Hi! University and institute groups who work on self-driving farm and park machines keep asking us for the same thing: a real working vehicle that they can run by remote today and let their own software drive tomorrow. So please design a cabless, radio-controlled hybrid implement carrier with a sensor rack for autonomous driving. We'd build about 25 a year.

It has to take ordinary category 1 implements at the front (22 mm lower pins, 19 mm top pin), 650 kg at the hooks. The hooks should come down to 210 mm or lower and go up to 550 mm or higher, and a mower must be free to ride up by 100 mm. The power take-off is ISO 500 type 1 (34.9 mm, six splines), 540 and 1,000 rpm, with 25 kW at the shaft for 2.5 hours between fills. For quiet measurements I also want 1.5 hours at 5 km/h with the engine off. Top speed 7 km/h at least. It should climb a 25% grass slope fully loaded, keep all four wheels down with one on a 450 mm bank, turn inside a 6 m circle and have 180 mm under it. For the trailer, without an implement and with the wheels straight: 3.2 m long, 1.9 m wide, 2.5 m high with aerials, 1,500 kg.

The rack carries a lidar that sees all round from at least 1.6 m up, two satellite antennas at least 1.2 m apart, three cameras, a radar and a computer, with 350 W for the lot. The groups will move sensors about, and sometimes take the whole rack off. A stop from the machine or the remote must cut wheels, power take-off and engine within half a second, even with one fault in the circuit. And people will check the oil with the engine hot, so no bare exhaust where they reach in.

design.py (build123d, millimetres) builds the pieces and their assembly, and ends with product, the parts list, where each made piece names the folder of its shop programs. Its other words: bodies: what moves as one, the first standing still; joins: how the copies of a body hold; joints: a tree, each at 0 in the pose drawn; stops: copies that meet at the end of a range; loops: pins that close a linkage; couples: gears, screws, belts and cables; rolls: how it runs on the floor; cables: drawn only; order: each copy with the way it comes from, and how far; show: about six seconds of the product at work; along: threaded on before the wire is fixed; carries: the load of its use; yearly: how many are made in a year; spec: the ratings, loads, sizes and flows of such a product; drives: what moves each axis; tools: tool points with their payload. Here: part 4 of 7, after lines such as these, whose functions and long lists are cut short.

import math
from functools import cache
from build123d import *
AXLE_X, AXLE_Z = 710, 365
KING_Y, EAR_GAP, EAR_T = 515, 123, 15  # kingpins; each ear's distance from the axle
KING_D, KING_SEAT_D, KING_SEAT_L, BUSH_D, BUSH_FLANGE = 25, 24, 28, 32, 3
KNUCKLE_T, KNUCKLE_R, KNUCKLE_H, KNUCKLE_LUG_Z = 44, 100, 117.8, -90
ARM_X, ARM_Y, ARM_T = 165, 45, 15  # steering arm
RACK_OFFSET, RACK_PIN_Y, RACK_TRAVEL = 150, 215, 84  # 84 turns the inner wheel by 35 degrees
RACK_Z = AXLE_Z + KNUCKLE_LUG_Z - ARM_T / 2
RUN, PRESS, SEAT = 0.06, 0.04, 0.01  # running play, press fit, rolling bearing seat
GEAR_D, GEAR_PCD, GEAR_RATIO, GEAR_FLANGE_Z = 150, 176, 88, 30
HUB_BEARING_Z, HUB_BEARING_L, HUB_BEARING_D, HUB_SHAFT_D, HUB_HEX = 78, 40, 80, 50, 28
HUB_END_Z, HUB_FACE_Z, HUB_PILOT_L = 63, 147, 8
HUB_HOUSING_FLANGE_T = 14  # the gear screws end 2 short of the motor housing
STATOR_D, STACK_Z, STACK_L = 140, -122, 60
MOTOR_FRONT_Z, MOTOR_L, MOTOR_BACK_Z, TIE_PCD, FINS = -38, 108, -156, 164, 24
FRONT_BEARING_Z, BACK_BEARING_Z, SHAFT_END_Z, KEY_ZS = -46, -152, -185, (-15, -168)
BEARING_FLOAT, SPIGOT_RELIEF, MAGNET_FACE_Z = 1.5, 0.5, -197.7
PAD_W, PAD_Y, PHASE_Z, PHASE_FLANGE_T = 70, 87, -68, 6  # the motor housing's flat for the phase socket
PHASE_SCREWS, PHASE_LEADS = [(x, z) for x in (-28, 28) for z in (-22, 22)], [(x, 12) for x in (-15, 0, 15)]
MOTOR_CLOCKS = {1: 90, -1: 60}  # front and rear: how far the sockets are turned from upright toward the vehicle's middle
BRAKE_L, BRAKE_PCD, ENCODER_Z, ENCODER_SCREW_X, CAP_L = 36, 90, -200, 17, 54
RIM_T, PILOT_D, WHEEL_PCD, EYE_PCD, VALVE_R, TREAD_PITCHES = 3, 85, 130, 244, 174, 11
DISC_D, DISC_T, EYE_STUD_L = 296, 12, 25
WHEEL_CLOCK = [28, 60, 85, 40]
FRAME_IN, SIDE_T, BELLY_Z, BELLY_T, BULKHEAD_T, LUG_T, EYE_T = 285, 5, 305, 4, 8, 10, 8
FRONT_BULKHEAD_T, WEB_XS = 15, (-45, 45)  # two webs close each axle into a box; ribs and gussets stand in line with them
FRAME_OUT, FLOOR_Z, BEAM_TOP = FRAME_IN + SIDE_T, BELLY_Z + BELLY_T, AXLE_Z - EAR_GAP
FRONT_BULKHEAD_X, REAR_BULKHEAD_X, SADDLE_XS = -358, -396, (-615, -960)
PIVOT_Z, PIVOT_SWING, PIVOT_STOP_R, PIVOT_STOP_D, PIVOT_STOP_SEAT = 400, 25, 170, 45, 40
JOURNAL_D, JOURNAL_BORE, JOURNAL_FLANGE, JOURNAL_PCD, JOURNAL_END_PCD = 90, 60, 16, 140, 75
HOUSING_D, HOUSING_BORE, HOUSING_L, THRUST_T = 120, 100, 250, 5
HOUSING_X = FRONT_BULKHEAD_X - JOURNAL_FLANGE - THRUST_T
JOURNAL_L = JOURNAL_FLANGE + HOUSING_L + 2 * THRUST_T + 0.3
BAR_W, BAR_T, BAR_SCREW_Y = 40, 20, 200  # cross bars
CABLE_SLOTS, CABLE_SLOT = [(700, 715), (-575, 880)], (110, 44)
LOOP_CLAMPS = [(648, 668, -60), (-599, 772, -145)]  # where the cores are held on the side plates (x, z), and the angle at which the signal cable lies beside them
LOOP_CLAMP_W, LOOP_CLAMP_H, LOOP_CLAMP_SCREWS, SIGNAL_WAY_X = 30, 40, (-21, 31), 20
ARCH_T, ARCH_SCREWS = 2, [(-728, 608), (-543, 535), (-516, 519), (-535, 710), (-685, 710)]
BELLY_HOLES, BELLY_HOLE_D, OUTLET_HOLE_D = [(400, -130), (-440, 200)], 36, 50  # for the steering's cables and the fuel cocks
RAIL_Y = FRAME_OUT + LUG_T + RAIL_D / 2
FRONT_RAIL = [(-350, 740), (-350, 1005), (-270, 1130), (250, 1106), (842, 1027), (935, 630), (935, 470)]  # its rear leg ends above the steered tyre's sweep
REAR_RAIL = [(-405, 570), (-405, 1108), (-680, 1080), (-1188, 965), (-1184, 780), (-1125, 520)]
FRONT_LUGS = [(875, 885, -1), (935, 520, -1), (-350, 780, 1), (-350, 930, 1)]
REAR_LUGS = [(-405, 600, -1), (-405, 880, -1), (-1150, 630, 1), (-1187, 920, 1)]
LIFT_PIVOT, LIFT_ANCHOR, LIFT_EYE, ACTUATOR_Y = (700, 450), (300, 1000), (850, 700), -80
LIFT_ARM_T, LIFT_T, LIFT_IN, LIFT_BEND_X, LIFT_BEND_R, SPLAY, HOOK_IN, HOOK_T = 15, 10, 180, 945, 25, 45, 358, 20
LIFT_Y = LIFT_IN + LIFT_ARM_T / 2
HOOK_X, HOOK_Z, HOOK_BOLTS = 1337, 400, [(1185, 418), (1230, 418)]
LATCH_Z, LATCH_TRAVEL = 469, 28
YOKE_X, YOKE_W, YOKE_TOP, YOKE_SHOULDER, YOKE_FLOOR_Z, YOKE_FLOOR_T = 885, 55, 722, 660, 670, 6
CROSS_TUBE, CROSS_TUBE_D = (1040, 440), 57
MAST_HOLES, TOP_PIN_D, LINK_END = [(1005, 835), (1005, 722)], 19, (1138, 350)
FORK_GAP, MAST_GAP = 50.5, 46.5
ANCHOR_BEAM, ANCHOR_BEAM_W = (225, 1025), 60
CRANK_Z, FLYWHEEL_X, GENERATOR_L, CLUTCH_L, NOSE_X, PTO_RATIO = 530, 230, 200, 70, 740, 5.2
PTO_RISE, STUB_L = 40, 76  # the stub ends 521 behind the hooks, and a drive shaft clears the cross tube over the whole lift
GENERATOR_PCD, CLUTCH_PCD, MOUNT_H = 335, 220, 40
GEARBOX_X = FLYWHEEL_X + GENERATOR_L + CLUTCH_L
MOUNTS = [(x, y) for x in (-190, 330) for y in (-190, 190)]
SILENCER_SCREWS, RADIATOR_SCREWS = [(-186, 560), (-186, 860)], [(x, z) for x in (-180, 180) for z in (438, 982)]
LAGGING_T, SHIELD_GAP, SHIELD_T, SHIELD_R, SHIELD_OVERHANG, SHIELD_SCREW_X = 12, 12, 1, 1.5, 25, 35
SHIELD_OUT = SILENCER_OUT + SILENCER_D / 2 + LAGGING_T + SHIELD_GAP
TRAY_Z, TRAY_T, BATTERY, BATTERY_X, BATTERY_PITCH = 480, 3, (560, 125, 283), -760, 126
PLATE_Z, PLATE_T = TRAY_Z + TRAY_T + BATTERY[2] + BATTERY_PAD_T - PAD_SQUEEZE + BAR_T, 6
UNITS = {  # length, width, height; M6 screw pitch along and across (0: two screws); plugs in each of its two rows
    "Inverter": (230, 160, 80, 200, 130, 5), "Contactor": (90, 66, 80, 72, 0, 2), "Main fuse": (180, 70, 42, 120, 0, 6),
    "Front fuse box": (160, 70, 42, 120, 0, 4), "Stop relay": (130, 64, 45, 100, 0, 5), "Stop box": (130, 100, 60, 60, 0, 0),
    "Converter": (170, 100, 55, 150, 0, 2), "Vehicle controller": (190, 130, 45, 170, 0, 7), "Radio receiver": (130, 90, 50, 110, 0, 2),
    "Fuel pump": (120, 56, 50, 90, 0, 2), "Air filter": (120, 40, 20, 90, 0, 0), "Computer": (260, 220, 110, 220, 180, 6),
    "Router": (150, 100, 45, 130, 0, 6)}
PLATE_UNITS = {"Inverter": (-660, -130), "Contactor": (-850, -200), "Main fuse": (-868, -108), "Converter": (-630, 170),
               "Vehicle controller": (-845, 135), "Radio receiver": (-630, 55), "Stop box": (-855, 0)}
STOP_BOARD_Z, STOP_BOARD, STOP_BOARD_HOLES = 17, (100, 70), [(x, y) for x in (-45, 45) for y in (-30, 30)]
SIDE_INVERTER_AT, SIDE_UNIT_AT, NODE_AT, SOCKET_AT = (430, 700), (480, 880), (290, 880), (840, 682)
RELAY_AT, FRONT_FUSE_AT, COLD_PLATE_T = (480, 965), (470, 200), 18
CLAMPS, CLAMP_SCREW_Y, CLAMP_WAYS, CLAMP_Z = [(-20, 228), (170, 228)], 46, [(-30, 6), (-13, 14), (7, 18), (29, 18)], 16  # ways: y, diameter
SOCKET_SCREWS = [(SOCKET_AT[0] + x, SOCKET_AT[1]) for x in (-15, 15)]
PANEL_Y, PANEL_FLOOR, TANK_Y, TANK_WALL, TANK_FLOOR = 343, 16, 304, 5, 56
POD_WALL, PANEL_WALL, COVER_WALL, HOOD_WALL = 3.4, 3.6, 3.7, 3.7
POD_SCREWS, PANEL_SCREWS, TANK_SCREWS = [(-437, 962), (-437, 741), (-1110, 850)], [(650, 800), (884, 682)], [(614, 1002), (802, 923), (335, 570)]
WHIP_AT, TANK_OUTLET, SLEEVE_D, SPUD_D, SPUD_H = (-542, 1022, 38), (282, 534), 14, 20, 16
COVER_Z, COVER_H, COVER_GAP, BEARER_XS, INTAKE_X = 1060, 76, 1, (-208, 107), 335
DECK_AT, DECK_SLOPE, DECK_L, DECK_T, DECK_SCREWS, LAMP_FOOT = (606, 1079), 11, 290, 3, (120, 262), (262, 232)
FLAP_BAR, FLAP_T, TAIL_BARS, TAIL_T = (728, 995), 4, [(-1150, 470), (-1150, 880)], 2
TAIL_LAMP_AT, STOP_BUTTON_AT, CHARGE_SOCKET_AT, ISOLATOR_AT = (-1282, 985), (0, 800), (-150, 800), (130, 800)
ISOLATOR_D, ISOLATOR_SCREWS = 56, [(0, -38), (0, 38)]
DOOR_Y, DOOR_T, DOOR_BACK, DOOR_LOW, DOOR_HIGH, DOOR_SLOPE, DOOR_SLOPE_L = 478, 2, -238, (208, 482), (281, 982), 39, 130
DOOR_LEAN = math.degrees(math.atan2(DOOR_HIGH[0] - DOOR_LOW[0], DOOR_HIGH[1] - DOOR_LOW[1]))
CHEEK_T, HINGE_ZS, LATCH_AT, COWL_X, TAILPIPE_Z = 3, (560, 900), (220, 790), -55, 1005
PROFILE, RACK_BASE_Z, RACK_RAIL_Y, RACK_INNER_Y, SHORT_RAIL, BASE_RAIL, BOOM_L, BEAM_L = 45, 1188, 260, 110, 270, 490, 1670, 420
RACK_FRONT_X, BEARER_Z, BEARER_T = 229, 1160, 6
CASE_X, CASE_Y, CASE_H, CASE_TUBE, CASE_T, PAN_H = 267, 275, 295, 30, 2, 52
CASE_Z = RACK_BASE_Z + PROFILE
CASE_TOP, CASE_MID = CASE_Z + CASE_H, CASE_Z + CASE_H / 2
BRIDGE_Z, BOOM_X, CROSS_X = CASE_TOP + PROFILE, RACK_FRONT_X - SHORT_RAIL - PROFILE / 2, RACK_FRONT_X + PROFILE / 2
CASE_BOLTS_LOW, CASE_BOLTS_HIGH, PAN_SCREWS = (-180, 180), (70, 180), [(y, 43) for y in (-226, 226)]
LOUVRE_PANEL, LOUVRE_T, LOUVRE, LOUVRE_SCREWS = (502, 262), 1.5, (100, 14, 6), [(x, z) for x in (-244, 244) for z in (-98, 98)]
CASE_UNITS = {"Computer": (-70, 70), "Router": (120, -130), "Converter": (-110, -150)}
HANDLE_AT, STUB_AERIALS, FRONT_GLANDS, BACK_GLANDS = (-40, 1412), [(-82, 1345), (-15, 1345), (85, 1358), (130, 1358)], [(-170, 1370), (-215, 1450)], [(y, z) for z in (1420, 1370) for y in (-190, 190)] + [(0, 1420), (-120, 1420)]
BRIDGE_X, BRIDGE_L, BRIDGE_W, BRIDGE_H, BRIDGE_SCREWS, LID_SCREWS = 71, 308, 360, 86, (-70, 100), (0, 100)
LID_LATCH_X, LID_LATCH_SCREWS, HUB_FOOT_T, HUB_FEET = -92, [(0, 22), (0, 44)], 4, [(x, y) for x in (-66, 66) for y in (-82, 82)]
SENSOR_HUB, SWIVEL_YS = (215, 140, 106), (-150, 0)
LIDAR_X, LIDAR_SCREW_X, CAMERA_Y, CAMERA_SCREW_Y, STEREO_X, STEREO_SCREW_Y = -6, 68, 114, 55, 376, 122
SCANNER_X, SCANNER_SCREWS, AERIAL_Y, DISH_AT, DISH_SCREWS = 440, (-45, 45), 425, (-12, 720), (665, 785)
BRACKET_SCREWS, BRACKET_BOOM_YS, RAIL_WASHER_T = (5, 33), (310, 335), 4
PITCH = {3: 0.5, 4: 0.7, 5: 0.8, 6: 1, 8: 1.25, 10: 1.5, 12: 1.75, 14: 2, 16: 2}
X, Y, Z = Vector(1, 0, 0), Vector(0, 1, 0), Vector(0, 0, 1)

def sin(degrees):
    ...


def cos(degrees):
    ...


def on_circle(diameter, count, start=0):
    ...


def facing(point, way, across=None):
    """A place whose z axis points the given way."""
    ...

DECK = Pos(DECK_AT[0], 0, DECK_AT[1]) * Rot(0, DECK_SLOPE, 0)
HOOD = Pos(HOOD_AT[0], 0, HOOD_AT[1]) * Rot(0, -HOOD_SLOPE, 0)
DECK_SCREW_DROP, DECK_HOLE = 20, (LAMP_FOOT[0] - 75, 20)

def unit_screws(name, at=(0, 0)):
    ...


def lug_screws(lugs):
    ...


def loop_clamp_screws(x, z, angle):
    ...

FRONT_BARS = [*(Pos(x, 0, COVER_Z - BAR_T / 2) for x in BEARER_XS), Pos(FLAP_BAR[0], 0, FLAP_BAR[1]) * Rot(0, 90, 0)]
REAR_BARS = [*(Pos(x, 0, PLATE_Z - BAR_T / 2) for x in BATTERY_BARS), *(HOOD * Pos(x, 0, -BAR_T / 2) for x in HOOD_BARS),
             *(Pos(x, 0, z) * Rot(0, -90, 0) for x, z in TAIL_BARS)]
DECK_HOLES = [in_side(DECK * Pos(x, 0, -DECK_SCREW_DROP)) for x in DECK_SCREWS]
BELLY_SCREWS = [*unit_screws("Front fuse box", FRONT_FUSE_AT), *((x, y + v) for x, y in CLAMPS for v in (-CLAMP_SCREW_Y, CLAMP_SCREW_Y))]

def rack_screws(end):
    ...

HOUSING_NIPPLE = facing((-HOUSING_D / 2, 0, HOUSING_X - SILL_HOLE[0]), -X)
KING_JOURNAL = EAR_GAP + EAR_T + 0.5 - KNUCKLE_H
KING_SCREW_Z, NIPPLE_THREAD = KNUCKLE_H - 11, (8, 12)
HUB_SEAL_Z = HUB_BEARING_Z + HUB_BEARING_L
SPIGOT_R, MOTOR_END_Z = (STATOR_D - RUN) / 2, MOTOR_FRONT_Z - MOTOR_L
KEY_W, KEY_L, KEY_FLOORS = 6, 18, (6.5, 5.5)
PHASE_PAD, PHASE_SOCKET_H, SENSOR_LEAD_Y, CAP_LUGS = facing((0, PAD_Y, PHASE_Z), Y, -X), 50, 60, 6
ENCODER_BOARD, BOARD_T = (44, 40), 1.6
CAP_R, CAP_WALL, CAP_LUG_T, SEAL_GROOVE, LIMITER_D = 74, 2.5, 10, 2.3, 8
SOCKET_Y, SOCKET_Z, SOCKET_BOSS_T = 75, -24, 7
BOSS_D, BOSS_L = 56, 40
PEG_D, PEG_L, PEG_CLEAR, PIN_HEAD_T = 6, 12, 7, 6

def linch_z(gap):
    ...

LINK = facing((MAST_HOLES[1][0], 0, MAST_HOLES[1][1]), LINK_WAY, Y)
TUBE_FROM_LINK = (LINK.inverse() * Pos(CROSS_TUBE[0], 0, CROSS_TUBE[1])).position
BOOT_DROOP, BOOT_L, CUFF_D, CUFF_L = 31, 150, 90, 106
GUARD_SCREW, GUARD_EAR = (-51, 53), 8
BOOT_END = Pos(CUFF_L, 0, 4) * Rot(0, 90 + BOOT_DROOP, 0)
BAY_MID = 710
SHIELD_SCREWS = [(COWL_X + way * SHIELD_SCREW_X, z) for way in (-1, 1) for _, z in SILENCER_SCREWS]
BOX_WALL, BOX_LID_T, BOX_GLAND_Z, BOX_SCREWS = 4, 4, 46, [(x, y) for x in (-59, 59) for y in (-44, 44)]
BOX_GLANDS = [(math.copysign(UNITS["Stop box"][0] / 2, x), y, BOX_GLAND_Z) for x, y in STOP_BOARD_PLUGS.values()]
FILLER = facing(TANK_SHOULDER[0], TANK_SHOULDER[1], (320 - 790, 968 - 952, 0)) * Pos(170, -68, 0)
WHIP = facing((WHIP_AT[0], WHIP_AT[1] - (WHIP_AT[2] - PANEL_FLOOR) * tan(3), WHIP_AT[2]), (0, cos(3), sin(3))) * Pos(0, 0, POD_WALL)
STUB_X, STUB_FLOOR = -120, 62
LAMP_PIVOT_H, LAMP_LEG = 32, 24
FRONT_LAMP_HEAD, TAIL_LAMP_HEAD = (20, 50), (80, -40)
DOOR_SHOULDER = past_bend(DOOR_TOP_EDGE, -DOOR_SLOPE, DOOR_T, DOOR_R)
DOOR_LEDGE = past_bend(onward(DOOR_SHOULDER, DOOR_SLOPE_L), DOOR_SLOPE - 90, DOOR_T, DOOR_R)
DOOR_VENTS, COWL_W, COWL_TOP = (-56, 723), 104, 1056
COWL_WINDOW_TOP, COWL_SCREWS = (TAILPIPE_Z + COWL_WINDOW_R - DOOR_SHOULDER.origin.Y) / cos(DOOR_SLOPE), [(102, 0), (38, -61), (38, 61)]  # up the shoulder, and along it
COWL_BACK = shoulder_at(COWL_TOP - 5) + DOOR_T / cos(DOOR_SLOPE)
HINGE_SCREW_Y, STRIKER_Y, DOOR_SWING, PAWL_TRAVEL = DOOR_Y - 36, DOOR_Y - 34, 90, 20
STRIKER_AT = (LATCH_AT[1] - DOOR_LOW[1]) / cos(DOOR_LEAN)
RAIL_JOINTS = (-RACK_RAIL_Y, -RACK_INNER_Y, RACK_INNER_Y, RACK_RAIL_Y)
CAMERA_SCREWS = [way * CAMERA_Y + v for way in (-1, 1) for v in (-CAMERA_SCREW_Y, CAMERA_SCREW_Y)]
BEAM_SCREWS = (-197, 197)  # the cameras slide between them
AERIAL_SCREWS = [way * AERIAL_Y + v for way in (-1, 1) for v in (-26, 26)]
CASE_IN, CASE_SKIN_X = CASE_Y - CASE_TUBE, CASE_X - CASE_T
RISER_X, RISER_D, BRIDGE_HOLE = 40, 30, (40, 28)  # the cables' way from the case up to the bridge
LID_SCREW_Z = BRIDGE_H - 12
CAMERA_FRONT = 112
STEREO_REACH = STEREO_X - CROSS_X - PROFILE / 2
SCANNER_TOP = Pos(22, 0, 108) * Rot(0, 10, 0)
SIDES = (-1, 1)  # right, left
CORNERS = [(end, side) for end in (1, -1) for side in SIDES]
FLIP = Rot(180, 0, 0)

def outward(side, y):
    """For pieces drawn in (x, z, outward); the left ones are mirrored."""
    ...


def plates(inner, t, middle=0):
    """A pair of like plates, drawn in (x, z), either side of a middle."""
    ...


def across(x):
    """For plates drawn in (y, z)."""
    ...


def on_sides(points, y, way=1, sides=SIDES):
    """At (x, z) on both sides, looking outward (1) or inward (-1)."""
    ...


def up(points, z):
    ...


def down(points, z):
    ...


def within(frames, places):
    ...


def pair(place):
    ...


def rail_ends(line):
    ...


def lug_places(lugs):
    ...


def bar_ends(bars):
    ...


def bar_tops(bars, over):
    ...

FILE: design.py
def pin_at(point, middle, side, gap=FORK_GAP):
    return facing((point[0], middle + side * (gap / 2 + LIFT_T), point[1]), Y * side, Z)


def slot_nuts(screws, grip, along):
    return [facing((screw * Pos(0, 0, -grip)).position, Plane(screw).z_dir, along) for screw in screws]


KINGPINS = [Vector(end * AXLE_X, side * KING_Y, AXLE_Z) for end, side in CORNERS]
KING_ENDS = [facing(at + Z * way * KNUCKLE_H, Z * way) for at in KINGPINS for way in (1, -1)]
DRIVES = [facing(at, Y * side, X * -side) for at, (_, side) in zip(KINGPINS, CORNERS)]
MOTORS = [drive * Rot(0, 0, -MOTOR_CLOCKS[end] * end * side) for drive, (end, side) in zip(DRIVES, CORNERS)]
MOTOR_SOCKETS = [motor * facing((0, SOCKET_Y, MOTOR_BACK_Z + SOCKET_Z), Y, X) for motor in MOTORS]
HUBS = [drive * Rot(0, 0, clock) for drive, clock in zip(DRIVES, WHEEL_CLOCK)]
WHEELS = within(HUBS, [Pos(0, 0, HUB_FACE_Z + RIM_T)])
KNUCKLES = [facing(at, Y * -end, X * end) for at, (end, _) in zip(KINGPINS, CORNERS)]
LINK_Z = RACK_Z - ARM_T / 2
ARM_PINS = [Vector(end * (AXLE_X - ARM_X), side * (KING_Y - ARM_Y), LINK_Z) for end, side in CORNERS]
RACK_PINS = [Vector(end * (AXLE_X - RACK_OFFSET), side * RACK_PIN_Y, LINK_Z) for end, side in CORNERS]
RACKS = [Pos(end * (AXLE_X - RACK_OFFSET), 0, RACK_Z) * Rot(0, 0, 90 - 90 * end) for end in (1, -1)]
JOURNAL_AT, HOUSING_AT = facing((FRONT_BULKHEAD_X, 0, PIVOT_Z), -X, Y), facing((HOUSING_X, 0, PIVOT_Z), -X, Y)
LIFT_BOSSES = on_sides([LIFT_PIVOT], LIFT_Y)
ACTUATOR_WAY = Vector(LIFT_EYE[0] - LIFT_ANCHOR[0], 0, LIFT_EYE[1] - LIFT_ANCHOR[1]).normalized()
ACTUATOR = facing((LIFT_ANCHOR[0], ACTUATOR_Y, LIFT_ANCHOR[1]), ACTUATOR_WAY, Y)
LIFT_PINS = [*(pin_at(LIFT_PIVOT, side * LIFT_Y, side) for side in SIDES), pin_at(LIFT_ANCHOR, ACTUATOR_Y, -1), pin_at(LIFT_EYE, ACTUATOR_Y, -1)]
TOP_PINS = [pin_at(hole, 0, side, MAST_GAP) for hole, side in zip(MAST_HOLES[::-1], (1, -1))]
LATCHES = [Pos(HOOK_X - 94, side * (HOOK_IN + HOOK_T / 2), LATCH_Z) for side in SIDES]
ENGINE, CLUTCH, GEARBOX = (Pos(x, 0, CRANK_Z) for x in (FLYWHEEL_X, FLYWHEEL_X + GENERATOR_L, GEARBOX_X))
NOSE_AT = Pos(NOSE_X, 0, CRANK_Z + PTO_RISE)
RADIATOR = outward(1, FRAME_OUT) * Pos(0, BAY_MID, 0)
DOORS = [outward(side, DOOR_Y) for side in SIDES]
HINGES = on_sides([(DOOR_BACK, z) for z in HINGE_ZS], DOOR_Y)
HINGE_SCREWS = [facing((DOOR_BACK - 4, side * HINGE_SCREW_Y, z + v), -X) for side in SIDES for z in HINGE_ZS for v in (-18, 18)]
DOOR_LATCHES = [door * Pos(-side * LATCH_AT[0], LATCH_AT[1], 0) for door, side in zip(DOORS, SIDES)]
COWL_FRAME = DOORS[0] * DOOR_SHOULDER.location * Pos(0, DOOR_HIGH[0] - COWL_X, DOOR_T)
CHEEK_UP = Vector(sin(DOOR_LEAN), 0, cos(DOOR_LEAN))
CHEEK_FRONT = facing((DOOR_LOW[0] - 2, 0, DOOR_LOW[1]), Y.cross(CHEEK_UP), Y)
STRIKERS = [CHEEK_FRONT * Pos(side * STRIKER_Y, STRIKER_AT, 0) for side in SIDES]
WHIPS = pair(outward(-1, PANEL_Y) * WHIP)
PANEL_SEATS = [*on_sides(PANEL_SCREWS, PANEL_Y + PANEL_FLOOR + PANEL_WALL), *on_sides(POD_SCREWS, PANEL_Y + PANEL_FLOOR + POD_WALL)]
BEACON = HOOD * Pos(STUB_X, 0, STUB_FLOOR + HOOD_WALL)
TAIL_X = TAIL_BARS[0][0] - BAR_T / 2 - TAIL_T
TAIL_FITTINGS = [facing((TAIL_X, *at), -X) for at in (STOP_BUTTON_AT, CHARGE_SOCKET_AT)]
LAMP_BRACKETS = [DECK * Pos(LAMP_FOOT[0], side * LAMP_FOOT[1], DECK_T) * Rot(0, 0, -90 * side) for side in SIDES]
FRONT_LAMPS = [Pos((bracket * Pos(LAMP_LEG - 8, 0, LAMP_PIVOT_H)).position) for bracket in LAMP_BRACKETS]
TAIL_LAMPS = [Pos(TAIL_LAMP_AT[0], side * (FRAME_OUT + 8), TAIL_LAMP_AT[1]) * Rot(0, 0, 180) for side in SIDES]
PLATE_TOP = PLATE_Z + PLATE_T
STOP_BOX, ISOLATOR = Pos(*PLATE_UNITS["Stop box"], PLATE_TOP), facing((TAIL_X, *ISOLATOR_AT), -X, -Y)
STOP_LID = STOP_BOX * Pos(0, 0, UNITS["Stop box"][2])
LOW_RAIL_Z, HIGH_RAIL_Z, RAIL_FACE_Y = RACK_BASE_Z + PROFILE / 2, CASE_TOP + PROFILE / 2, RACK_RAIL_Y + PROFILE / 2
BASE_JOINTS = [facing((CROSS_X + way * PROFILE / 2, y, LOW_RAIL_Z), X * way) for y, way in zip(RAIL_JOINTS, (1, -1, -1, 1))]
TOP_JOINTS = [facing((x + way * PROFILE / 2, y, HIGH_RAIL_Z), X * way) for x, way in ((CROSS_X, 1), (BOOM_X, -1)) for y in RAIL_JOINTS]
LID_Z = BRIDGE_Z + BRIDGE_H
LIDAR = Pos(LIDAR_X, 0, LID_Z + CASE_T + SENSOR_HUB[2])
CAMERAS = up([(CROSS_X, side * CAMERA_Y) for side in SIDES], BRIDGE_Z + 2 * PROFILE)
STEREO_BRACKET = facing((CROSS_X + PROFILE / 2, 0, BRIDGE_Z + PROFILE / 2), X, Y)
SCANNER = Pos(SCANNER_X, 0, CASE_Z)
ROD_AERIALS = up([(BOOM_X + PROFILE / 2 + 21.5, side * AERIAL_Y) for side in SIDES], HIGH_RAIL_Z)
GLANDS = [*(facing((CASE_SKIN_X, *at), X) for at in FRONT_GLANDS), *(facing((-CASE_SKIN_X, *at), -X) for at in BACK_GLANDS)]
PAN_SEATS = [facing((CASE_SKIN_X, y, CASE_MID + way * (CASE_H / 2 - CASE_T - h)), X) for way in (-1, 1) for y, h in PAN_SCREWS]
LID_LATCHES = [facing((BRIDGE_X + LID_LATCH_X, side * BRIDGE_W / 2, BRIDGE_Z), Y * side, X * -side) for side in SIDES]
SWIVELS = [facing((CROSS_X + PROFILE / 2, y, HIGH_RAIL_Z), X, Y) for y in SWIVEL_YS]
STUBS = [facing((CASE_SKIN_X, *at), X, Y) for at in STUB_AERIALS]
CASE_BOLT_SPOTS = [[(x, side * RACK_RAIL_Y) for side in SIDES for x in xs] for xs in (CASE_BOLTS_LOW, CASE_BOLTS_HIGH)]
DISHES = [(DISH_AT[0], side * DISH_AT[1]) for side in SIDES]

AT = {
    # frames
    "Front side plate": plates(FRAME_IN, SIDE_T), "Rear side plate": plates(FRAME_IN, SIDE_T), "Sill": plates(FRAME_OUT, SIDE_T),
    "Arch plate": plates(FRAME_OUT, ARCH_T), "Arch screw": on_sides(ARCH_SCREWS, FRAME_OUT + ARCH_T),
    "Front belly": [Pos(0, 0, BELLY_Z)], "Rear belly": [Pos(0, 0, BELLY_Z)], "Front bulkhead": [across(FRONT_BULKHEAD_X)], "Rear bulkhead": [across(REAR_BULKHEAD_X)],
    "Saddle": [across(x) for x in SADDLE_XS], "Axle beam": up([(AXLE_X, 0), (-AXLE_X, 0)], BEAM_TOP - EAR_T), "Axle web": [across(end * AXLE_X + x - LUG_T / 2) for end in (1, -1) for x in WEB_XS],
    **{name: [facing(X * (end * AXLE_X + x - side * t / 2), X * side, Y * side) for side in SIDES for x in WEB_XS] for name, end, t in (("Front rib", 1, LUG_T), ("Rear rib", -1, EAR_T))},
    "Kingpin ear": [Pos(end * AXLE_X, side * FRAME_OUT, AXLE_Z + EAR_GAP) * Rot(0, 0, 90 - 90 * side) for end, side in CORNERS],

    "Ear gusset": [facing((end * AXLE_X + x - side * LUG_T / 2, side * FRAME_OUT, AXLE_Z + EAR_GAP + EAR_T), X * side, Y * side) for end, side in CORNERS for x in WEB_XS],
    "Front eye": plates(FRAME_OUT, EYE_T), "Rear eye": plates(FRAME_OUT, EYE_T), "Tank rest": up([(254, -FRAME_OUT - 52), (254, FRAME_OUT)], 505 - SIDE_T),
    "Panel boss": [*on_sides(PANEL_SCREWS, FRAME_OUT), *on_sides(POD_SCREWS, FRAME_OUT)],
    "Cross bar": [*FRONT_BARS, *REAR_BARS], "Bar bolt": bar_ends([*FRONT_BARS, *REAR_BARS]),
    "Front rail": [outward(-1, RAIL_Y), outward(-1, -RAIL_Y)], "Rear rail": [outward(-1, RAIL_Y), outward(-1, -RAIL_Y)],
    "Rail lug": [*lug_places(FRONT_LUGS), *lug_places(REAR_LUGS)], "Tube plug": [*rail_ends(FRONT_RAIL), *rail_ends(REAR_RAIL)],
    "Lug bolt": [*on_sides(lug_screws(FRONT_LUGS), FRAME_IN, -1), *on_sides(lug_screws(REAR_LUGS), FRAME_IN, -1)],
    # chassis pivot
    "Pivot journal": [JOURNAL_AT], "Journal bolt": within([JOURNAL_AT], down(on_circle(JOURNAL_PCD, 6), -FRONT_BULKHEAD_T)), "Pivot housing": [HOUSING_AT],
    "Pivot bush": [HOUSING_AT * FLIP, HOUSING_AT * Pos(0, 0, HOUSING_L)], "Pivot ring": [JOURNAL_AT * Pos(0, 0, JOURNAL_L)],
    "Ring screw": within([JOURNAL_AT], up(on_circle(JOURNAL_END_PCD, 6), JOURNAL_L + LUG_T)), "Stop pin": [Pos(0, 0, PIVOT_STOP_R) * JOURNAL_AT],
    "Pivot seal": within([HOUSING_AT], [Pos(0, 0, -THRUST_T / 2), Pos(0, 0, HOUSING_L + THRUST_T / 2)]), "Pivot liner": [JOURNAL_AT],
    "Pivot nipple": [*within(LIFT_PINS, [Pos(0, 0, PIN_HEAD_T)]), HOUSING_AT * HOUSING_NIPPLE],
    # steering
    "Knuckle": KNUCKLES, "Kingpin": KING_ENDS, "Grease nipple": within(KING_ENDS, [Pos(0, 0, KING_JOURNAL + 6)]),
    "Bush": [*(facing(at + Z * way * EAR_GAP, Z * -way) for at in KINGPINS for way in (1, -1)), *within(LIFT_BOSSES, [Pos(0, 0, BOSS_L / 2), Pos(0, 0, -BOSS_L / 2) * FLIP])],
    "Shim": [*KING_ENDS, *within(LIFT_BOSSES, [Pos(0, 0, BOSS_L / 2 + BUSH_FLANGE), Pos(0, 0, -BOSS_L / 2 - BUSH_FLANGE) * FLIP])],
    "Kingpin screw": within(KNUCKLES, up([(0, -KING_SCREW_Z), (0, KING_SCREW_Z)], (KING_SEAT_D + PRESS) / 2 + 10)),
    "Steering arm": [facing((at.X, at.Y, RACK_Z - end * side * ARM_T / 2), Z * end * side, X * -end) for at, (end, side) in zip(KINGPINS, CORNERS)],
    "Track rod": [facing(inner, Z, outer - inner) for inner, outer in zip(RACK_PINS, ARM_PINS)], "Shoulder screw": [facing(at, -Z) for at in (*ARM_PINS, *RACK_PINS)],
    "Rack housing": RACKS, "Rack rod": RACKS, "Rack bolt": up([*rack_screws(1), *rack_screws(-1)], FLOOR_Z),
    # wheel drives
    "Hub housing": DRIVES, "Hub": HUBS, "Hub bearing cone": within(HUBS, [Pos(0, 0, HUB_BEARING_Z)]), "Hub bearing cup": within(DRIVES, [Pos(0, 0, HUB_BEARING_Z)]),
    "Hub seal": within(DRIVES, [Pos(0, 0, HUB_SEAL_Z + 2)]), "Hub nut": within(HUBS, [Pos(0, 0, HUB_BEARING_Z - 11)]), "Gear ring": DRIVES, "Gear sun": MOTORS, "Gear carrier": HUBS,
    "Towing knob": within(HUBS, [Pos(0, 0, HUB_FACE_Z + HUB_PILOT_L)]), "Gear screw": within(DRIVES, up(on_circle(GEAR_PCD, 6), GEAR_FLANGE_Z + HUB_HOUSING_FLANGE_T)),
    "Front shield": [*DRIVES[:2], *MOTORS[2:]], "Back shield": MOTORS, "Motor housing": within(MOTORS, [Pos(0, 0, MOTOR_END_Z)]), "Stator": within(MOTORS, [Pos(0, 0, STACK_Z)]),
    "Rotor": within(MOTORS, [Pos(0, 0, STACK_Z)]), "Motor shaft": MOTORS, "Key": within(MOTORS, [facing((floor, 0, z), X, Z) for z, floor in zip(KEY_ZS, KEY_FLOORS)]),
    "Front bearing inner": within(MOTORS, [Pos(0, 0, FRONT_BEARING_Z)]), "Front bearing outer": within(MOTORS, [Pos(0, 0, FRONT_BEARING_Z)]),
    "Back bearing inner": within(MOTORS, [Pos(0, 0, BACK_BEARING_Z)]), "Back bearing outer": within(MOTORS, [Pos(0, 0, BACK_BEARING_Z)]),
    "Tie screw": within(MOTORS, down(on_circle(TIE_PCD, 4, 45), MOTOR_BACK_Z)), "Brake": within(MOTORS, [Pos(0, 0, MOTOR_BACK_Z)]), "Brake disc": within(MOTORS, [Pos(0, 0, MOTOR_BACK_Z)]),
    "Brake screw": within(MOTORS, down(on_circle(BRAKE_PCD, 3, 30), MOTOR_BACK_Z - BRAKE_L)), "Magnet": within(MOTORS, [Pos(0, 0, MAGNET_FACE_Z)]),
    "Magnet holder": within(MOTORS, [Pos(0, 0, SHAFT_END_Z) * FLIP]), "Bearing spring": within(MOTORS, [Pos(0, 0, BACK_BEARING_Z - BEARING_FLOAT)]),
    "Phase socket": within(MOTORS, [PHASE_PAD]), "Phase screw": within(within(MOTORS, [PHASE_PAD]), up(PHASE_SCREWS, PHASE_FLANGE_T)),
    "Encoder board": within(MOTORS, [Pos(0, 0, ENCODER_Z - BOARD_T)]), "Encoder screw": within(MOTORS, down([(-ENCODER_SCREW_X, 0), (ENCODER_SCREW_X, 0)], ENCODER_Z - BOARD_T)),
    "Cap seal": within(MOTORS, [Pos(0, 0, MOTOR_BACK_Z - SEAL_GROOVE / 2)]), "Motor socket": MOTOR_SOCKETS,
    "Motor cap": within(MOTORS, [Pos(0, 0, MOTOR_BACK_Z)]), "Cap sleeve": within(MOTORS, down(on_circle(TIE_PCD, CAP_LUGS), MOTOR_BACK_Z)),
    "Cap screw": within(MOTORS, down(on_circle(TIE_PCD, CAP_LUGS), MOTOR_BACK_Z - CAP_LUG_T - 1)),
    # wheels
    "Outer rim": WHEELS, "Inner rim": within(WHEELS, [FLIP]), "Tyre": [drive * Pos(0, 0, HUB_FACE_Z + RIM_T) * Rot(0, 0, -90) for drive in DRIVES],
    "Valve": within(WHEELS, [Pos(VALVE_R, 0, 76)]), "Wheel disc": within(HUBS, [Pos(0, 0, HUB_FACE_Z)]), "Wheel bolt": within(HUBS, up(on_circle(WHEEL_PCD, 4), HUB_FACE_Z + DISC_T)),
    "Wheel eye": within(HUBS, up(on_circle(EYE_PCD, 2, 90), HUB_FACE_Z + DISC_T)), "Eye nut": within(HUBS, down(on_circle(EYE_PCD, 2, 90), HUB_FACE_Z)),
    # front linkage
    "Right lift arm": [outward(-1, LIFT_IN)], "Left lift arm": [outward(1, LIFT_IN)], "Lift boss": LIFT_BOSSES, "Yoke top": [Pos(YOKE_X, 0, YOKE_TOP - LIFT_T)],
    "Yoke web": [across(YOKE_X), across(YOKE_X + YOKE_W - LIFT_T)], "Yoke floor": [Pos(YOKE_X + LIFT_T, 0, YOKE_FLOOR_Z)],
    "Yoke lug": plates(FORK_GAP / 2, LIFT_T, ACTUATOR_Y), "Mast plate": plates(MAST_GAP / 2, LIFT_T), "Cross tube": [Pos(CROSS_TUBE[0], 0, CROSS_TUBE[1])],
    "Lift brace": [Pos(0, 0, CROSS_TUBE[1] + LIFT_T / 2) * FLIP, Pos(0, 0, CROSS_TUBE[1] - LIFT_T / 2)], "Link rest": [LINK * Pos(0, 0, TUBE_FROM_LINK.Z - EYE_T / 2)], "Top link": [LINK],
    "Hook": plates(HOOK_IN, HOOK_T), "Hook bolt": on_sides(HOOK_BOLTS, HOOK_IN + HOOK_T),
    "Hook washer": on_sides(HOOK_BOLTS, HOOK_IN - LIFT_ARM_T, -1), "Hook nut": on_sides(HOOK_BOLTS, HOOK_IN - LIFT_ARM_T - 2.5, -1),
    "Latch barrel": LATCHES, "Latch bolt": [latch * Rot(-100 * side, 0, 0) for latch, side in zip(LATCHES, SIDES)],
    "Lift clevis": [place for side in SIDES for place in plates(FORK_GAP / 2, LIFT_T, side * LIFT_Y)],
    "Anchor beam": [outward(-1, 0) * Pos(*ANCHOR_BEAM, 0)], "Anchor lug": plates(FORK_GAP / 2, LIFT_T, ACTUATOR_Y),
    "Lift pin": LIFT_PINS, "Top pin": TOP_PINS, "Linch pin": [pin * Pos(0, 0, linch_z(gap)) for pins, gap in ((LIFT_PINS, FORK_GAP), (TOP_PINS, MAST_GAP)) for pin in pins],
    "Peg": [pin * Pos(-d / 2 - PEG_CLEAR, 0, PIN_HEAD_T - PEG_L) for pins, d in ((LIFT_PINS, KING_D), (TOP_PINS, TOP_PIN_D)) for pin in pins], "Actuator case": [ACTUATOR], "Actuator rod": [ACTUATOR], "Actuator eye": [ACTUATOR],
    # power unit
    "Engine": [ENGINE], "Crankshaft": [ENGINE], "Engine mount": up(MOUNTS, FLOOR_Z), "Mount bolt": down(MOUNTS, BELLY_Z), "Generator": [ENGINE], "Generator rotor": [ENGINE],
    "Generator screw": within([ENGINE * across(14)], up(on_circle(GENERATOR_PCD, 6), 0)), "Clutch": [CLUTCH], "Clutch rotor": [CLUTCH],
    "PTO gearbox": [GEARBOX], "PTO input": [GEARBOX], "PTO shaft": [GEARBOX * Pos(0, 0, PTO_RISE)], "Gearbox screw": within([GEARBOX * across(12)], up(on_circle(CLUTCH_PCD, 4, 45), 0)),
    "Hose clip": [NOSE_AT * facing((-23, 0, 0), X, Y)],
    "Guard screw": within([NOSE_AT], on_sides([GUARD_SCREW], GUARD_EAR, sides=[-1])), "Guard nut": within([NOSE_AT], on_sides([GUARD_SCREW], GUARD_EAR, sides=[1])),
    "PTO guard": [NOSE_AT], "PTO boot": [NOSE_AT], "Boot cap": [NOSE_AT * BOOT_END * Pos(0, 0, BOOT_L)], "Radiator": [RADIATOR], "Radiator fan": [RADIATOR], "Silencer": [outward(-1, FRAME_OUT)],
    "Silencer jacket": [outward(-1, FRAME_OUT)], "Heat shield": [outward(-1, FRAME_OUT + SHIELD_OUT)], "Shield screw": on_sides(SHIELD_SCREWS, FRAME_OUT + SHIELD_OUT + SHIELD_T, sides=[-1]),
    "Bay bolt": [*on_sides(SILENCER_SCREWS, FRAME_OUT + 4, sides=[-1]), *on_sides(RADIATOR_SCREWS, FRAME_OUT + 3, sides=[1])],
    "Intake hose": [Pos()], "Belly grommet": up(BELLY_HOLES, BELLY_Z), "Fuel grommet": on_sides([TANK_OUTLET], FRAME_OUT, -1),
    "Slot grommet": [place for at in CABLE_SLOTS for place in on_sides([at], FRAME_IN)],
    "Loop clamp": [facing((x, side * FRAME_OUT, z), Y * side, (cos(angle), 0, sin(angle))) for x, z, angle in LOOP_CLAMPS for side in SIDES],
    "Loop clamp screw": [place for at in LOOP_CLAMPS for place in on_sides(loop_clamp_screws(*at), FRAME_OUT + LOOP_CLAMP_H)],
    "Frame nut": [*on_sides(SILENCER_SCREWS, FRAME_IN, -1, [-1]), *on_sides(RADIATOR_SCREWS, FRAME_IN, -1, [1]), *on_sides(TANK_SCREWS, FRAME_IN, -1), *on_sides(DECK_HOLES, FRAME_OUT)],
    # electrics
    "Inverter": [*on_sides([SIDE_INVERTER_AT], FRAME_IN - COLD_PLATE_T, -1), Pos(*PLATE_UNITS["Inverter"], PLATE_TOP)],
    "Cold plate": [facing((SIDE_INVERTER_AT[0], side * FRAME_IN, SIDE_INVERTER_AT[1]), Y * -side, X * side) for side in SIDES], "Inverter screw": on_sides(unit_screws("Inverter", SIDE_INVERTER_AT), FRAME_OUT),
    "Stop relay": on_sides([RELAY_AT], FRAME_IN, -1, [-1]), "Front fuse box": [Pos(*FRONT_FUSE_AT, FLOOR_Z)], "Cable clamp": up(CLAMPS, FLOOR_Z), "Belly screw": down(BELLY_SCREWS, BELLY_Z),
    "Fuel pump": on_sides([SIDE_UNIT_AT], FRAME_IN, -1, [-1]), "Air filter": on_sides([SIDE_UNIT_AT], FRAME_IN, -1, [1]), "Implement socket": on_sides([SOCKET_AT], FRAME_IN, -1, [1]),
    "Side unit screw": [*on_sides(unit_screws("Fuel pump", SIDE_UNIT_AT), FRAME_OUT), *on_sides(SOCKET_SCREWS, FRAME_OUT, sides=[1]),
                        *on_sides([*unit_screws("Vehicle controller", NODE_AT), *unit_screws("Stop relay", RELAY_AT)], FRAME_OUT, sides=[-1])],
    "Battery tray": [Pos(BATTERY_X, 0, TRAY_Z)], "Battery": up([(BATTERY_X, (k - 1.5) * BATTERY_PITCH) for k in range(4)], TRAY_Z + TRAY_T),
    "Battery pad": within(REAR_BARS[:2], [Pos(0, 0, -BAR_T / 2)]), "Equipment plate": [Pos(0, 0, PLATE_Z)], "Plate screw": bar_tops(REAR_BARS[:2], PLATE_T),
    **{name: [Pos(*PLATE_UNITS[name], PLATE_TOP)] for name in ("Contactor", "Main fuse", "Radio receiver")},
    "Vehicle controller": [Pos(*PLATE_UNITS["Vehicle controller"], PLATE_TOP), *on_sides([NODE_AT], FRAME_IN, -1, [-1])],
    "Converter": [Pos(*PLATE_UNITS["Converter"], PLATE_TOP), Pos(*CASE_UNITS["Converter"], CASE_Z + 2 * CASE_T)],
    "Plate unit screw": down([p for name, at in PLATE_UNITS.items() for p in unit_screws(name, at)], PLATE_Z),
    "Stop box": [STOP_BOX], "Stop board": [STOP_BOX * Pos(0, 0, STOP_BOARD_Z)], "Board screw": within([STOP_BOX], up(STOP_BOARD_HOLES, STOP_BOARD_Z + BOARD_T)),
    "Stop box lid": [STOP_LID], "Box screw": within([STOP_LID], up(BOX_SCREWS, BOX_LID_T)), "Box gland": [STOP_BOX * facing(at, X * at[0], Y) for at in BOX_GLANDS],
    "Isolator": [ISOLATOR], "Isolator screw": within([ISOLATOR], down(ISOLATOR_SCREWS, -TAIL_T)),
    "Stop button": TAIL_FITTINGS[:1], "Panel socket": TAIL_FITTINGS[1:], "Panel nut": [*within(MOTOR_SOCKETS, down([(0, 0)], -SOCKET_BOSS_T)), *within(TAIL_FITTINGS, down([(0, 0)], -TAIL_T))],
    # bodywork
    "Right pod": [outward(-1, PANEL_Y)], "Left pod": [outward(1, PANEL_Y)], "Right panel": [outward(-1, PANEL_Y)], "Left panel": [outward(1, PANEL_Y)],
    "Panel screw": within(PANEL_SEATS, [Pos(0, 0, 2)]),
    "Right tank": [outward(-1, TANK_Y)], "Left tank": [outward(1, TANK_Y)], "Filler cap": pair(outward(-1, TANK_Y) * FILLER), "Tank pad": on_sides(TANK_SCREWS, FRAME_OUT),
    "Tank sleeve": on_sides(TANK_SCREWS, FRAME_OUT), "Tank spud": on_sides([TANK_OUTLET], TANK_Y, -1), "Fuel cock": on_sides([TANK_OUTLET], TANK_Y - SPUD_H, -1),
    "Wide washer": [*on_sides(TANK_SCREWS, TANK_Y + TANK_FLOOR), *PANEL_SEATS, *up([(CROSS_X, y) for y in BEAM_SCREWS], BRIDGE_Z + 2 * PROFILE)], "Tank bolt": on_sides(TANK_SCREWS, TANK_Y + TANK_FLOOR + 2),
    "Top cover": [Pos(0, 0, COVER_Z)], "Intake cowl": [Pos(INTAKE_X, 0, COVER_Z + COVER_H + COVER_WALL)], "Hood": [HOOD], "Beacon": [BEACON], "Beacon nut": [BEACON * Pos(0, 0, -HOOD_WALL) * FLIP],
    "Cover post": bar_tops([*FRONT_BARS[:2], *REAR_BARS[2:4]], 0), "Bearer spacer": bar_tops(FRONT_BARS[:2], COVER_H + COVER_WALL),
    "Cover bolt": bar_tops(FRONT_BARS[:2], BEARER_Z + BEARER_T - COVER_Z), "Large washer": bar_tops(REAR_BARS[2:4], COVER_H + HOOD_WALL),
    "Hood screw": bar_tops(REAR_BARS[2:4], COVER_H + HOOD_WALL + 2.5),
    "Whip aerial": WHIPS, "Whip nut": within(WHIPS, down([(0, 0)], -POD_WALL)), "Magnet aerial": [DOORS[0] * DOOR_LEDGE.location * Pos(23, DOOR_HIGH[0] + 106, DOOR_T)],
    "Deck": [DECK], "Deck bolt": on_sides(DECK_HOLES, FRAME_IN - DECK_T, -1), "Flap": [across(FLAP_BAR[0] + BAR_T / 2)], "Flap screw": bar_tops(FRONT_BARS[2:], FLAP_T),
    "Tail panel": [across(TAIL_X)], "Tail screw": bar_tops(REAR_BARS[4:], TAIL_T),
    "Deck grommet": [DECK * Pos(DECK_HOLE[0], side * LAMP_FOOT[1]) for side in SIDES], "Bridge grommet": on_sides([(BRIDGE_X, BRIDGE_Z + BRIDGE_HOLE[0])], BRIDGE_W / 2 - CASE_T),
    "Riser grommet": [Pos(RISER_X, 0, BRIDGE_Z)], "Roof gland": [Pos(RISER_X, 0, CASE_TOP - CASE_T)], "Roof nut": down([(RISER_X, 0)], CASE_TOP - 2 * CASE_T),
    "Lamp bracket": LAMP_BRACKETS, "Bracket bolt": within(LAMP_BRACKETS, [Pos(0, 0, 3)]), "Bracket nut": within(LAMP_BRACKETS, down([(0, 0)], -DECK_T)), "Front lamp": FRONT_LAMPS, "Tail lamp": TAIL_LAMPS,
    "Lamp lens": [lamp * Pos(x, 0, z) for lamps, (x, z) in ((FRONT_LAMPS, FRONT_LAMP_HEAD), (TAIL_LAMPS, TAIL_LAMP_HEAD)) for lamp in lamps],
    "Lamp bolt": [*within(LAMP_BRACKETS, [facing((LAMP_LEG + 3, 0, LAMP_PIVOT_H), X)]), *on_sides([TAIL_LAMP_AT], FRAME_IN, -1)],
    "Right door": DOORS[:1], "Left door": DOORS[1:], "Exhaust cowl": [Pos(COWL_X, -DOOR_Y - COWL_BACK, COWL_TOP - DOOR_T)],
    "Cowl frame": [COWL_FRAME], "Cowl screw": within([COWL_FRAME], up(COWL_SCREWS, DOOR_T)), "Cowl nut": within([COWL_FRAME], down(COWL_SCREWS, -DOOR_T)),
    "Back cheek": [facing(X * (DOOR_BACK + CHEEK_T), -X, -Y), across(DOOR_BACK)], "Front cheek": [CHEEK_FRONT * Rot(0, 180, 0), CHEEK_FRONT * Pos(0, 0, -CHEEK_T)],
    "Door hinge": HINGES, "Hinge leaf": HINGES, "Door latch": DOOR_LATCHES, "Door pawl": DOOR_LATCHES,
    "Hinge screw": HINGE_SCREWS, "Cheek nut": [*within(HINGE_SCREWS, down([(0, 0)], -4 - CHEEK_T)), *within(STRIKERS, down([(0, 0)], -CHEEK_T))],
    "Striker": STRIKERS,

    # sensor rack
    "Rack bearer": up([(x, 0) for x in BEARER_XS], BEARER_Z), "Tab screw": on_sides([(x, LOW_RAIL_Z) for x in BEARER_XS], RAIL_FACE_Y + BEARER_T),
    "Base rail": up([(0, side * RACK_RAIL_Y) for side in SIDES], LOW_RAIL_Z), "Top rail": up([(0, side * RACK_RAIL_Y) for side in SIDES], HIGH_RAIL_Z),
    "Short rail": [Pos(x, side * RACK_INNER_Y, z) for x, z in ((RACK_FRONT_X + PROFILE, LOW_RAIL_Z), (RACK_FRONT_X - SHORT_RAIL, HIGH_RAIL_Z)) for side in SIDES],
    "Cross rail": [Pos(CROSS_X, 0, z) * Rot(0, 0, 90) for z in (LOW_RAIL_Z, HIGH_RAIL_Z)], "Boom": [Pos(BOOM_X, 0, HIGH_RAIL_Z) * Rot(0, 0, 90)],
    "Camera beam": [Pos(CROSS_X, 0, BRIDGE_Z + k * PROFILE) * Rot(0, 0, 90) for k in (0.5, 1.5)],
    "Rail washer": [*BASE_JOINTS, *TOP_JOINTS], "Base joint screw": within(BASE_JOINTS, [Pos(0, 0, RAIL_WASHER_T)]),
    "Top joint screw": within(TOP_JOINTS, [Pos(0, 0, RAIL_WASHER_T)]),
    "Case rail": [Pos(0, side * RACK_RAIL_Y, CASE_MID + way * (CASE_H - CASE_TUBE) / 2) * Rot(90 - 90 * way, 0, 0) for side in SIDES for way in (-1, 1)],
    "Case post": [facing((end * (CASE_X - CASE_TUBE / 2), side * RACK_RAIL_Y, CASE_MID), X * end, Z * end * side) for side in SIDES for end in (-1, 1)],
    "Case floor": [Pos(0, 0, CASE_Z + CASE_T)], "Case roof": [Pos(0, 0, CASE_TOP - CASE_T) * FLIP], "Case front": [across(CASE_SKIN_X - CASE_T)], "Case back": [across(-CASE_SKIN_X)],
    "Case screw": [*down(CASE_BOLT_SPOTS[0], RACK_BASE_Z), *up(CASE_BOLT_SPOTS[1], BRIDGE_Z)], "Case nut": [*up(CASE_BOLT_SPOTS[0], CASE_Z + CASE_TUBE), *down(CASE_BOLT_SPOTS[1], CASE_TOP - CASE_TUBE)],
    "Louvre panel": [outward(side, CASE_Y) * Pos(0, CASE_MID, 0) for side in SIDES], "Louvre screw": on_sides([(x, CASE_MID + z) for x, z in LOUVRE_SCREWS], CASE_Y + LOUVRE_T),
    **{name: [Pos(*CASE_UNITS[name], CASE_Z + 2 * CASE_T)] for name in ("Computer", "Router")},
    "Case unit screw": down([p for name, at in CASE_UNITS.items() for p in unit_screws(name, at)], CASE_Z + CASE_T), "Case handle": [facing((CASE_SKIN_X, *HANDLE_AT), X, Y)],
    "Pan screw": PAN_SEATS, "Pan nut": within(PAN_SEATS, down([(0, 0)], -CASE_T)), "Plug sleeve": [GLANDS[1] * Pos(0, 0, 5)],
    "Gland": GLANDS, "Gland nut": within(GLANDS, down([(0, 0)], -CASE_T)), "Stub aerial": STUBS, "Stub nut": within(STUBS, down([(0, 0)], -CASE_T)),
    "Bridge box": [Pos(BRIDGE_X, 0, BRIDGE_Z)], "Bridge screw": up([(BRIDGE_X + x, side * RACK_INNER_Y) for x in BRIDGE_SCREWS for side in SIDES], BRIDGE_Z + CASE_T),
    "Lid nut": on_sides([(BRIDGE_X + x, BRIDGE_Z + LID_SCREW_Z) for x in LID_SCREWS], BRIDGE_W / 2 - CASE_T, -1),
    "Bridge lid": [Pos(BRIDGE_X, 0, LID_Z)], "Lid screw": on_sides([(BRIDGE_X + x, BRIDGE_Z + LID_SCREW_Z) for x in LID_SCREWS], BRIDGE_W / 2 + CASE_T),
    "Sensor hub": [Pos(LIDAR_X, 0, LID_Z + CASE_T)], "Hub screw": within([Pos(LIDAR_X, 0, LID_Z)], up(HUB_FEET, CASE_T + HUB_FOOT_T)), "Foot nut": within([Pos(LIDAR_X, 0, LID_Z)], down(HUB_FEET, 0)),
    "Lid latch": LID_LATCHES, "Latch screw": within(LID_LATCHES, down(LID_LATCH_SCREWS, -CASE_T)), "Swivel": SWIVELS, "Swivel screw": within(SWIVELS, [Pos(0, 0, 6)]),
    "Lidar": [LIDAR], "Lidar head": [LIDAR], "Lidar screw": within([LIDAR], up([(-LIDAR_SCREW_X, 0), (LIDAR_SCREW_X, 0)], 4)),
    "Camera": CAMERAS, "Camera bezel": CAMERAS, "Camera window": within(CAMERAS, [facing((CAMERA_FRONT - 8, 0, 51), X)]), "Puck aerial": [CAMERAS[1] * Pos(18, 0, 92)],
    "Camera screw": up([(CROSS_X, y) for y in CAMERA_SCREWS], BRIDGE_Z + 2 * PROFILE + 6),
    "Beam screw": up([(CROSS_X, y) for y in BEAM_SCREWS], BRIDGE_Z + 2 * PROFILE + 2),
    "Stereo bracket": [STEREO_BRACKET], "Stereo bracket screw": within([STEREO_BRACKET], up([(-STEREO_SCREW_Y, 0), (STEREO_SCREW_Y, 0)], 3)),
    "Stereo camera": [Pos(STEREO_X, 0, BRIDGE_Z + PROFILE / 2)], "Stereo screw": within([STEREO_BRACKET], down([(-30, 0), (30, 0)], STEREO_REACH - 3)),
    "Scanner": [SCANNER], "Scanner dome": [SCANNER * SCANNER_TOP], "Scanner screw": within([SCANNER], up([(x, side * RACK_INNER_Y) for x in SCANNER_SCREWS for side in SIDES], 6)),
    "Dish plate": [Pos(BOOM_X, 0, BRIDGE_Z + 5) * FLIP, Pos(BOOM_X, 0, BRIDGE_Z)], "Dish screw": up([(BOOM_X, side * y) for side in SIDES for y in DISH_SCREWS], BRIDGE_Z + 5),
    "GNSS dish": [Pos(*at, BRIDGE_Z + 5) * Rot(0, 0, angle) for at, angle in zip(DISHES, (0, -80))], "Dish nut": down(DISHES, BRIDGE_Z), "Rod aerial": ROD_AERIALS, "Radio": within(ROD_AERIALS, [Pos(0, 0, -62)]),
    "Aerial screw": [facing((BOOM_X - PROFILE / 2, y, HIGH_RAIL_Z), -X) for y in AERIAL_SCREWS], "Flat aerial": on_sides([(156, HIGH_RAIL_Z)], RAIL_FACE_Y, sides=[-1]),
    "Boom bracket": [Pos(BOOM_X + PROFILE / 2, side * RAIL_FACE_Y, HIGH_RAIL_Z) * Rot(90 - 90 * side, 0, 0) for side in SIDES],
    "Boom screw": [*on_sides([(x, HIGH_RAIL_Z) for x in BRACKET_SCREWS], RAIL_FACE_Y + 3), *(facing((BOOM_X + PROFILE / 2 + 3, side * y, HIGH_RAIL_Z), X) for side in SIDES for y in BRACKET_BOOM_YS)]}
AT["Slot nut"] = [*slot_nuts(AT["Tab screw"], BEARER_T, -X), *slot_nuts(AT["Scanner screw"], 6, X), *slot_nuts(AT["Bridge screw"], CASE_T, -X), *slot_nuts(AT["Boom screw"][:4], 3, -X),
                  *slot_nuts(AT["Camera screw"], 6, Y), *slot_nuts(AT["Stereo bracket screw"], 3, Y),
                  *slot_nuts(AT["Dish screw"][:2], 5, -Y), *slot_nuts(AT["Dish screw"][2:], 5, Y), *slot_nuts(AT["Boom screw"][4:6], 3, -Y), *slot_nuts(AT["Boom screw"][6:], 3, Y),
                  *slot_nuts(AT["Swivel screw"], 6, -Y), *slot_nuts(AT["Beam screw"], 2 * PROFILE + 2, Y)]


# ---------------------------------------------------------------- materials, finishes and bought pieces

S355, S235, DC01, ALLOY, BRONZE = "structural steel S355", "mild steel S235", "steel DC01", "alloy steel 42CrMo4", "phosphor bronze"
SHEET_ALU, BAR_ALU, PROFILE_ALU = "aluminium 5052-H32", "aluminium 6061-T6", "aluminium 6063-T6"
GREY, DOOR_GREY, RIM_GREY, RED, BLACK, CASE_GREY, CASE_BLUE = "#484b4c paint", "#585c57 paint", "#a9b2ba paint", "#e8361a plastic", "#1f2124 plastic", "#b4b8c2 paint", "#343f4c paint"
MADE = [  # material, finish, pieces
    (S355, GREY, ["Front side plate", "Rear side plate", "Sill", "Front belly", "Rear belly", "Front bulkhead", "Rear bulkhead", "Saddle", "Axle beam", "Axle web", "Front rib", "Rear rib", "Kingpin ear", "Ear gusset",
                  "Front eye", "Rear eye", "Tank rest", "Panel boss", "Rail lug", "Pivot housing", "Stop pin", "Knuckle", "Steering arm", "Hub housing", "Right lift arm", "Left lift arm", "Lift boss", "Yoke top",
                  "Yoke web", "Yoke floor", "Yoke lug", "Mast plate", "Cross tube", "Lift brace", "Link rest", "Hook", "Lift clevis", "Anchor beam", "Anchor lug"]),
    (S235, GREY, ["Front rail", "Rear rail", "Battery tray", "Rack bearer", "Back cheek", "Front cheek"]), (S355, "zinc steel", ["Pivot ring"]), (S355, RIM_GREY, ["Wheel disc"]),
    (DC01, DOOR_GREY, ["Right door", "Left door", "Exhaust cowl", "Cowl frame"]), (DC01, "#8d9194 paint", ["Deck"]), (DC01, GREY, ["Tail panel", "Arch plate"]), (DC01, RIM_GREY, ["Outer rim", "Inner rim"]),
    (ALLOY, "blackened steel", ["Pivot journal", "Kingpin", "Motor shaft"]), (ALLOY, "zinc steel", ["Hub", "Lift pin", "Top pin"]), (BRONZE, "bronze", ["Bush", "Pivot bush"]),
    (BAR_ALU, "aluminium", ["Cross bar", "Cover post", "Bearer spacer", "Equipment plate", "Dish plate", "Magnet holder"]), (BAR_ALU, "#202224 paint", ["Front shield", "Back shield"]),
    (PROFILE_ALU, "#202224 paint", ["Motor housing"]), (PROFILE_ALU, "aluminium", ["Base rail", "Top rail", "Short rail", "Cross rail", "Boom", "Camera beam"]), (PROFILE_ALU, CASE_BLUE, ["Case rail", "Case post"]),
    (SHEET_ALU, CASE_GREY, ["Case floor", "Case roof", "Case front", "Case back", "Louvre panel"]), (SHEET_ALU, "aluminium", ["Bridge box", "Bridge lid", "Stereo bracket", "Boom bracket"]),
    ("stainless steel 304", "stainless steel", ["Lamp bracket"]), ("ASA", RED, ["Right pod", "Left pod", "Right panel", "Left panel", "Top cover", "Hood"]),
    ("HDPE", "#25282d plastic", ["Right tank", "Left tank"]), ("PA12", BLACK, ["Motor cap", "Pivot liner"]), ("PA12", "#d9a21b plastic", ["PTO guard"]), ("rubber EPDM", "#3c424a plastic", ["Flap"]),
    ("FR4", "green", ["Encoder board", "Stop board"]), ("stainless steel 304", "#202224 paint", ["Heat shield"])]


def thread(male, d, start, end, pitch=None):
    return {"male": male, "d": d, "pitch": pitch or PITCH[d], "from": list(start), "to": list(end)}


def tapped(points, d, start, end, plane=Plane.XY):
    return [thread(False, d, plane.from_local_coords((x, y, start)), plane.from_local_coords((x, y, end))) for x, y in points]


def stud(d, start, end, pitch=None):
    return [thread(True, d, (0, 0, start), (0, 0, end), pitch)]


def bought(name, material, finish, grams, threads=()):
    return {"bought": name, "material": material, "finish": finish, "grams": grams, **({"threads": list(threads)} if threads else {})}


def boxed(piece, name, finish, grams):
    return {piece: bought(name, "aluminium", finish, grams, tapped(unit_screws(piece), 6, 0, 12))}


RACK_UNIT, HUB_BEARING = "electric ball screw steering rack 48 V 400 W, 5 kN, with servo driver, brake and absolute encoder", "matched taper roller bearing pair 32010 X/DB 50x80x40"
HUB_GEAR, MOTOR = "three-stage planetary reducer 88:1, 1500 N m peak, with towing disconnect", "frameless synchronous motor 48 V 4.8 kW 5400 rpm with winding temperature sensor"
BRAKE, ACTUATOR_UNIT = "spring-applied brake 48 V 16 N m", "electric ball screw actuator 48 V 800 W, 18 kN, stroke 210, with floating eye, servo driver, brake, encoder and limit switches"
ENGINE_UNIT, GENERATOR_UNIT = "four-cylinder petrol engine 1590 cc 35 kW with control unit", "water-cooled brushless motor-generator 48 V 32 kW 115 N m with through shaft"
CLUTCH_UNIT, PTO_UNIT = "electromagnetic clutch 12 V 200 N m", "two-speed PTO gearbox 5.2:1 and 2.8:1 with offset output"
RADIATOR_UNIT, LIDAR_UNIT = "two-circuit cooling pack with header tanks, pump 12 V 60 W and fan motor 48 V 650 W", "spinning lidar with camera ring and motor 24 V 25 W"
CAMERA_UNIT, SCANNER_UNIT, LAMP_UNIT, LATCH_UNIT = "camera in weather housing 24 V 8 W", "radar scanner on tilt mount 24 V 20 W", "LED work lamp 48 V 24 W", "weld-on spring latch 13 with hold-open notch"
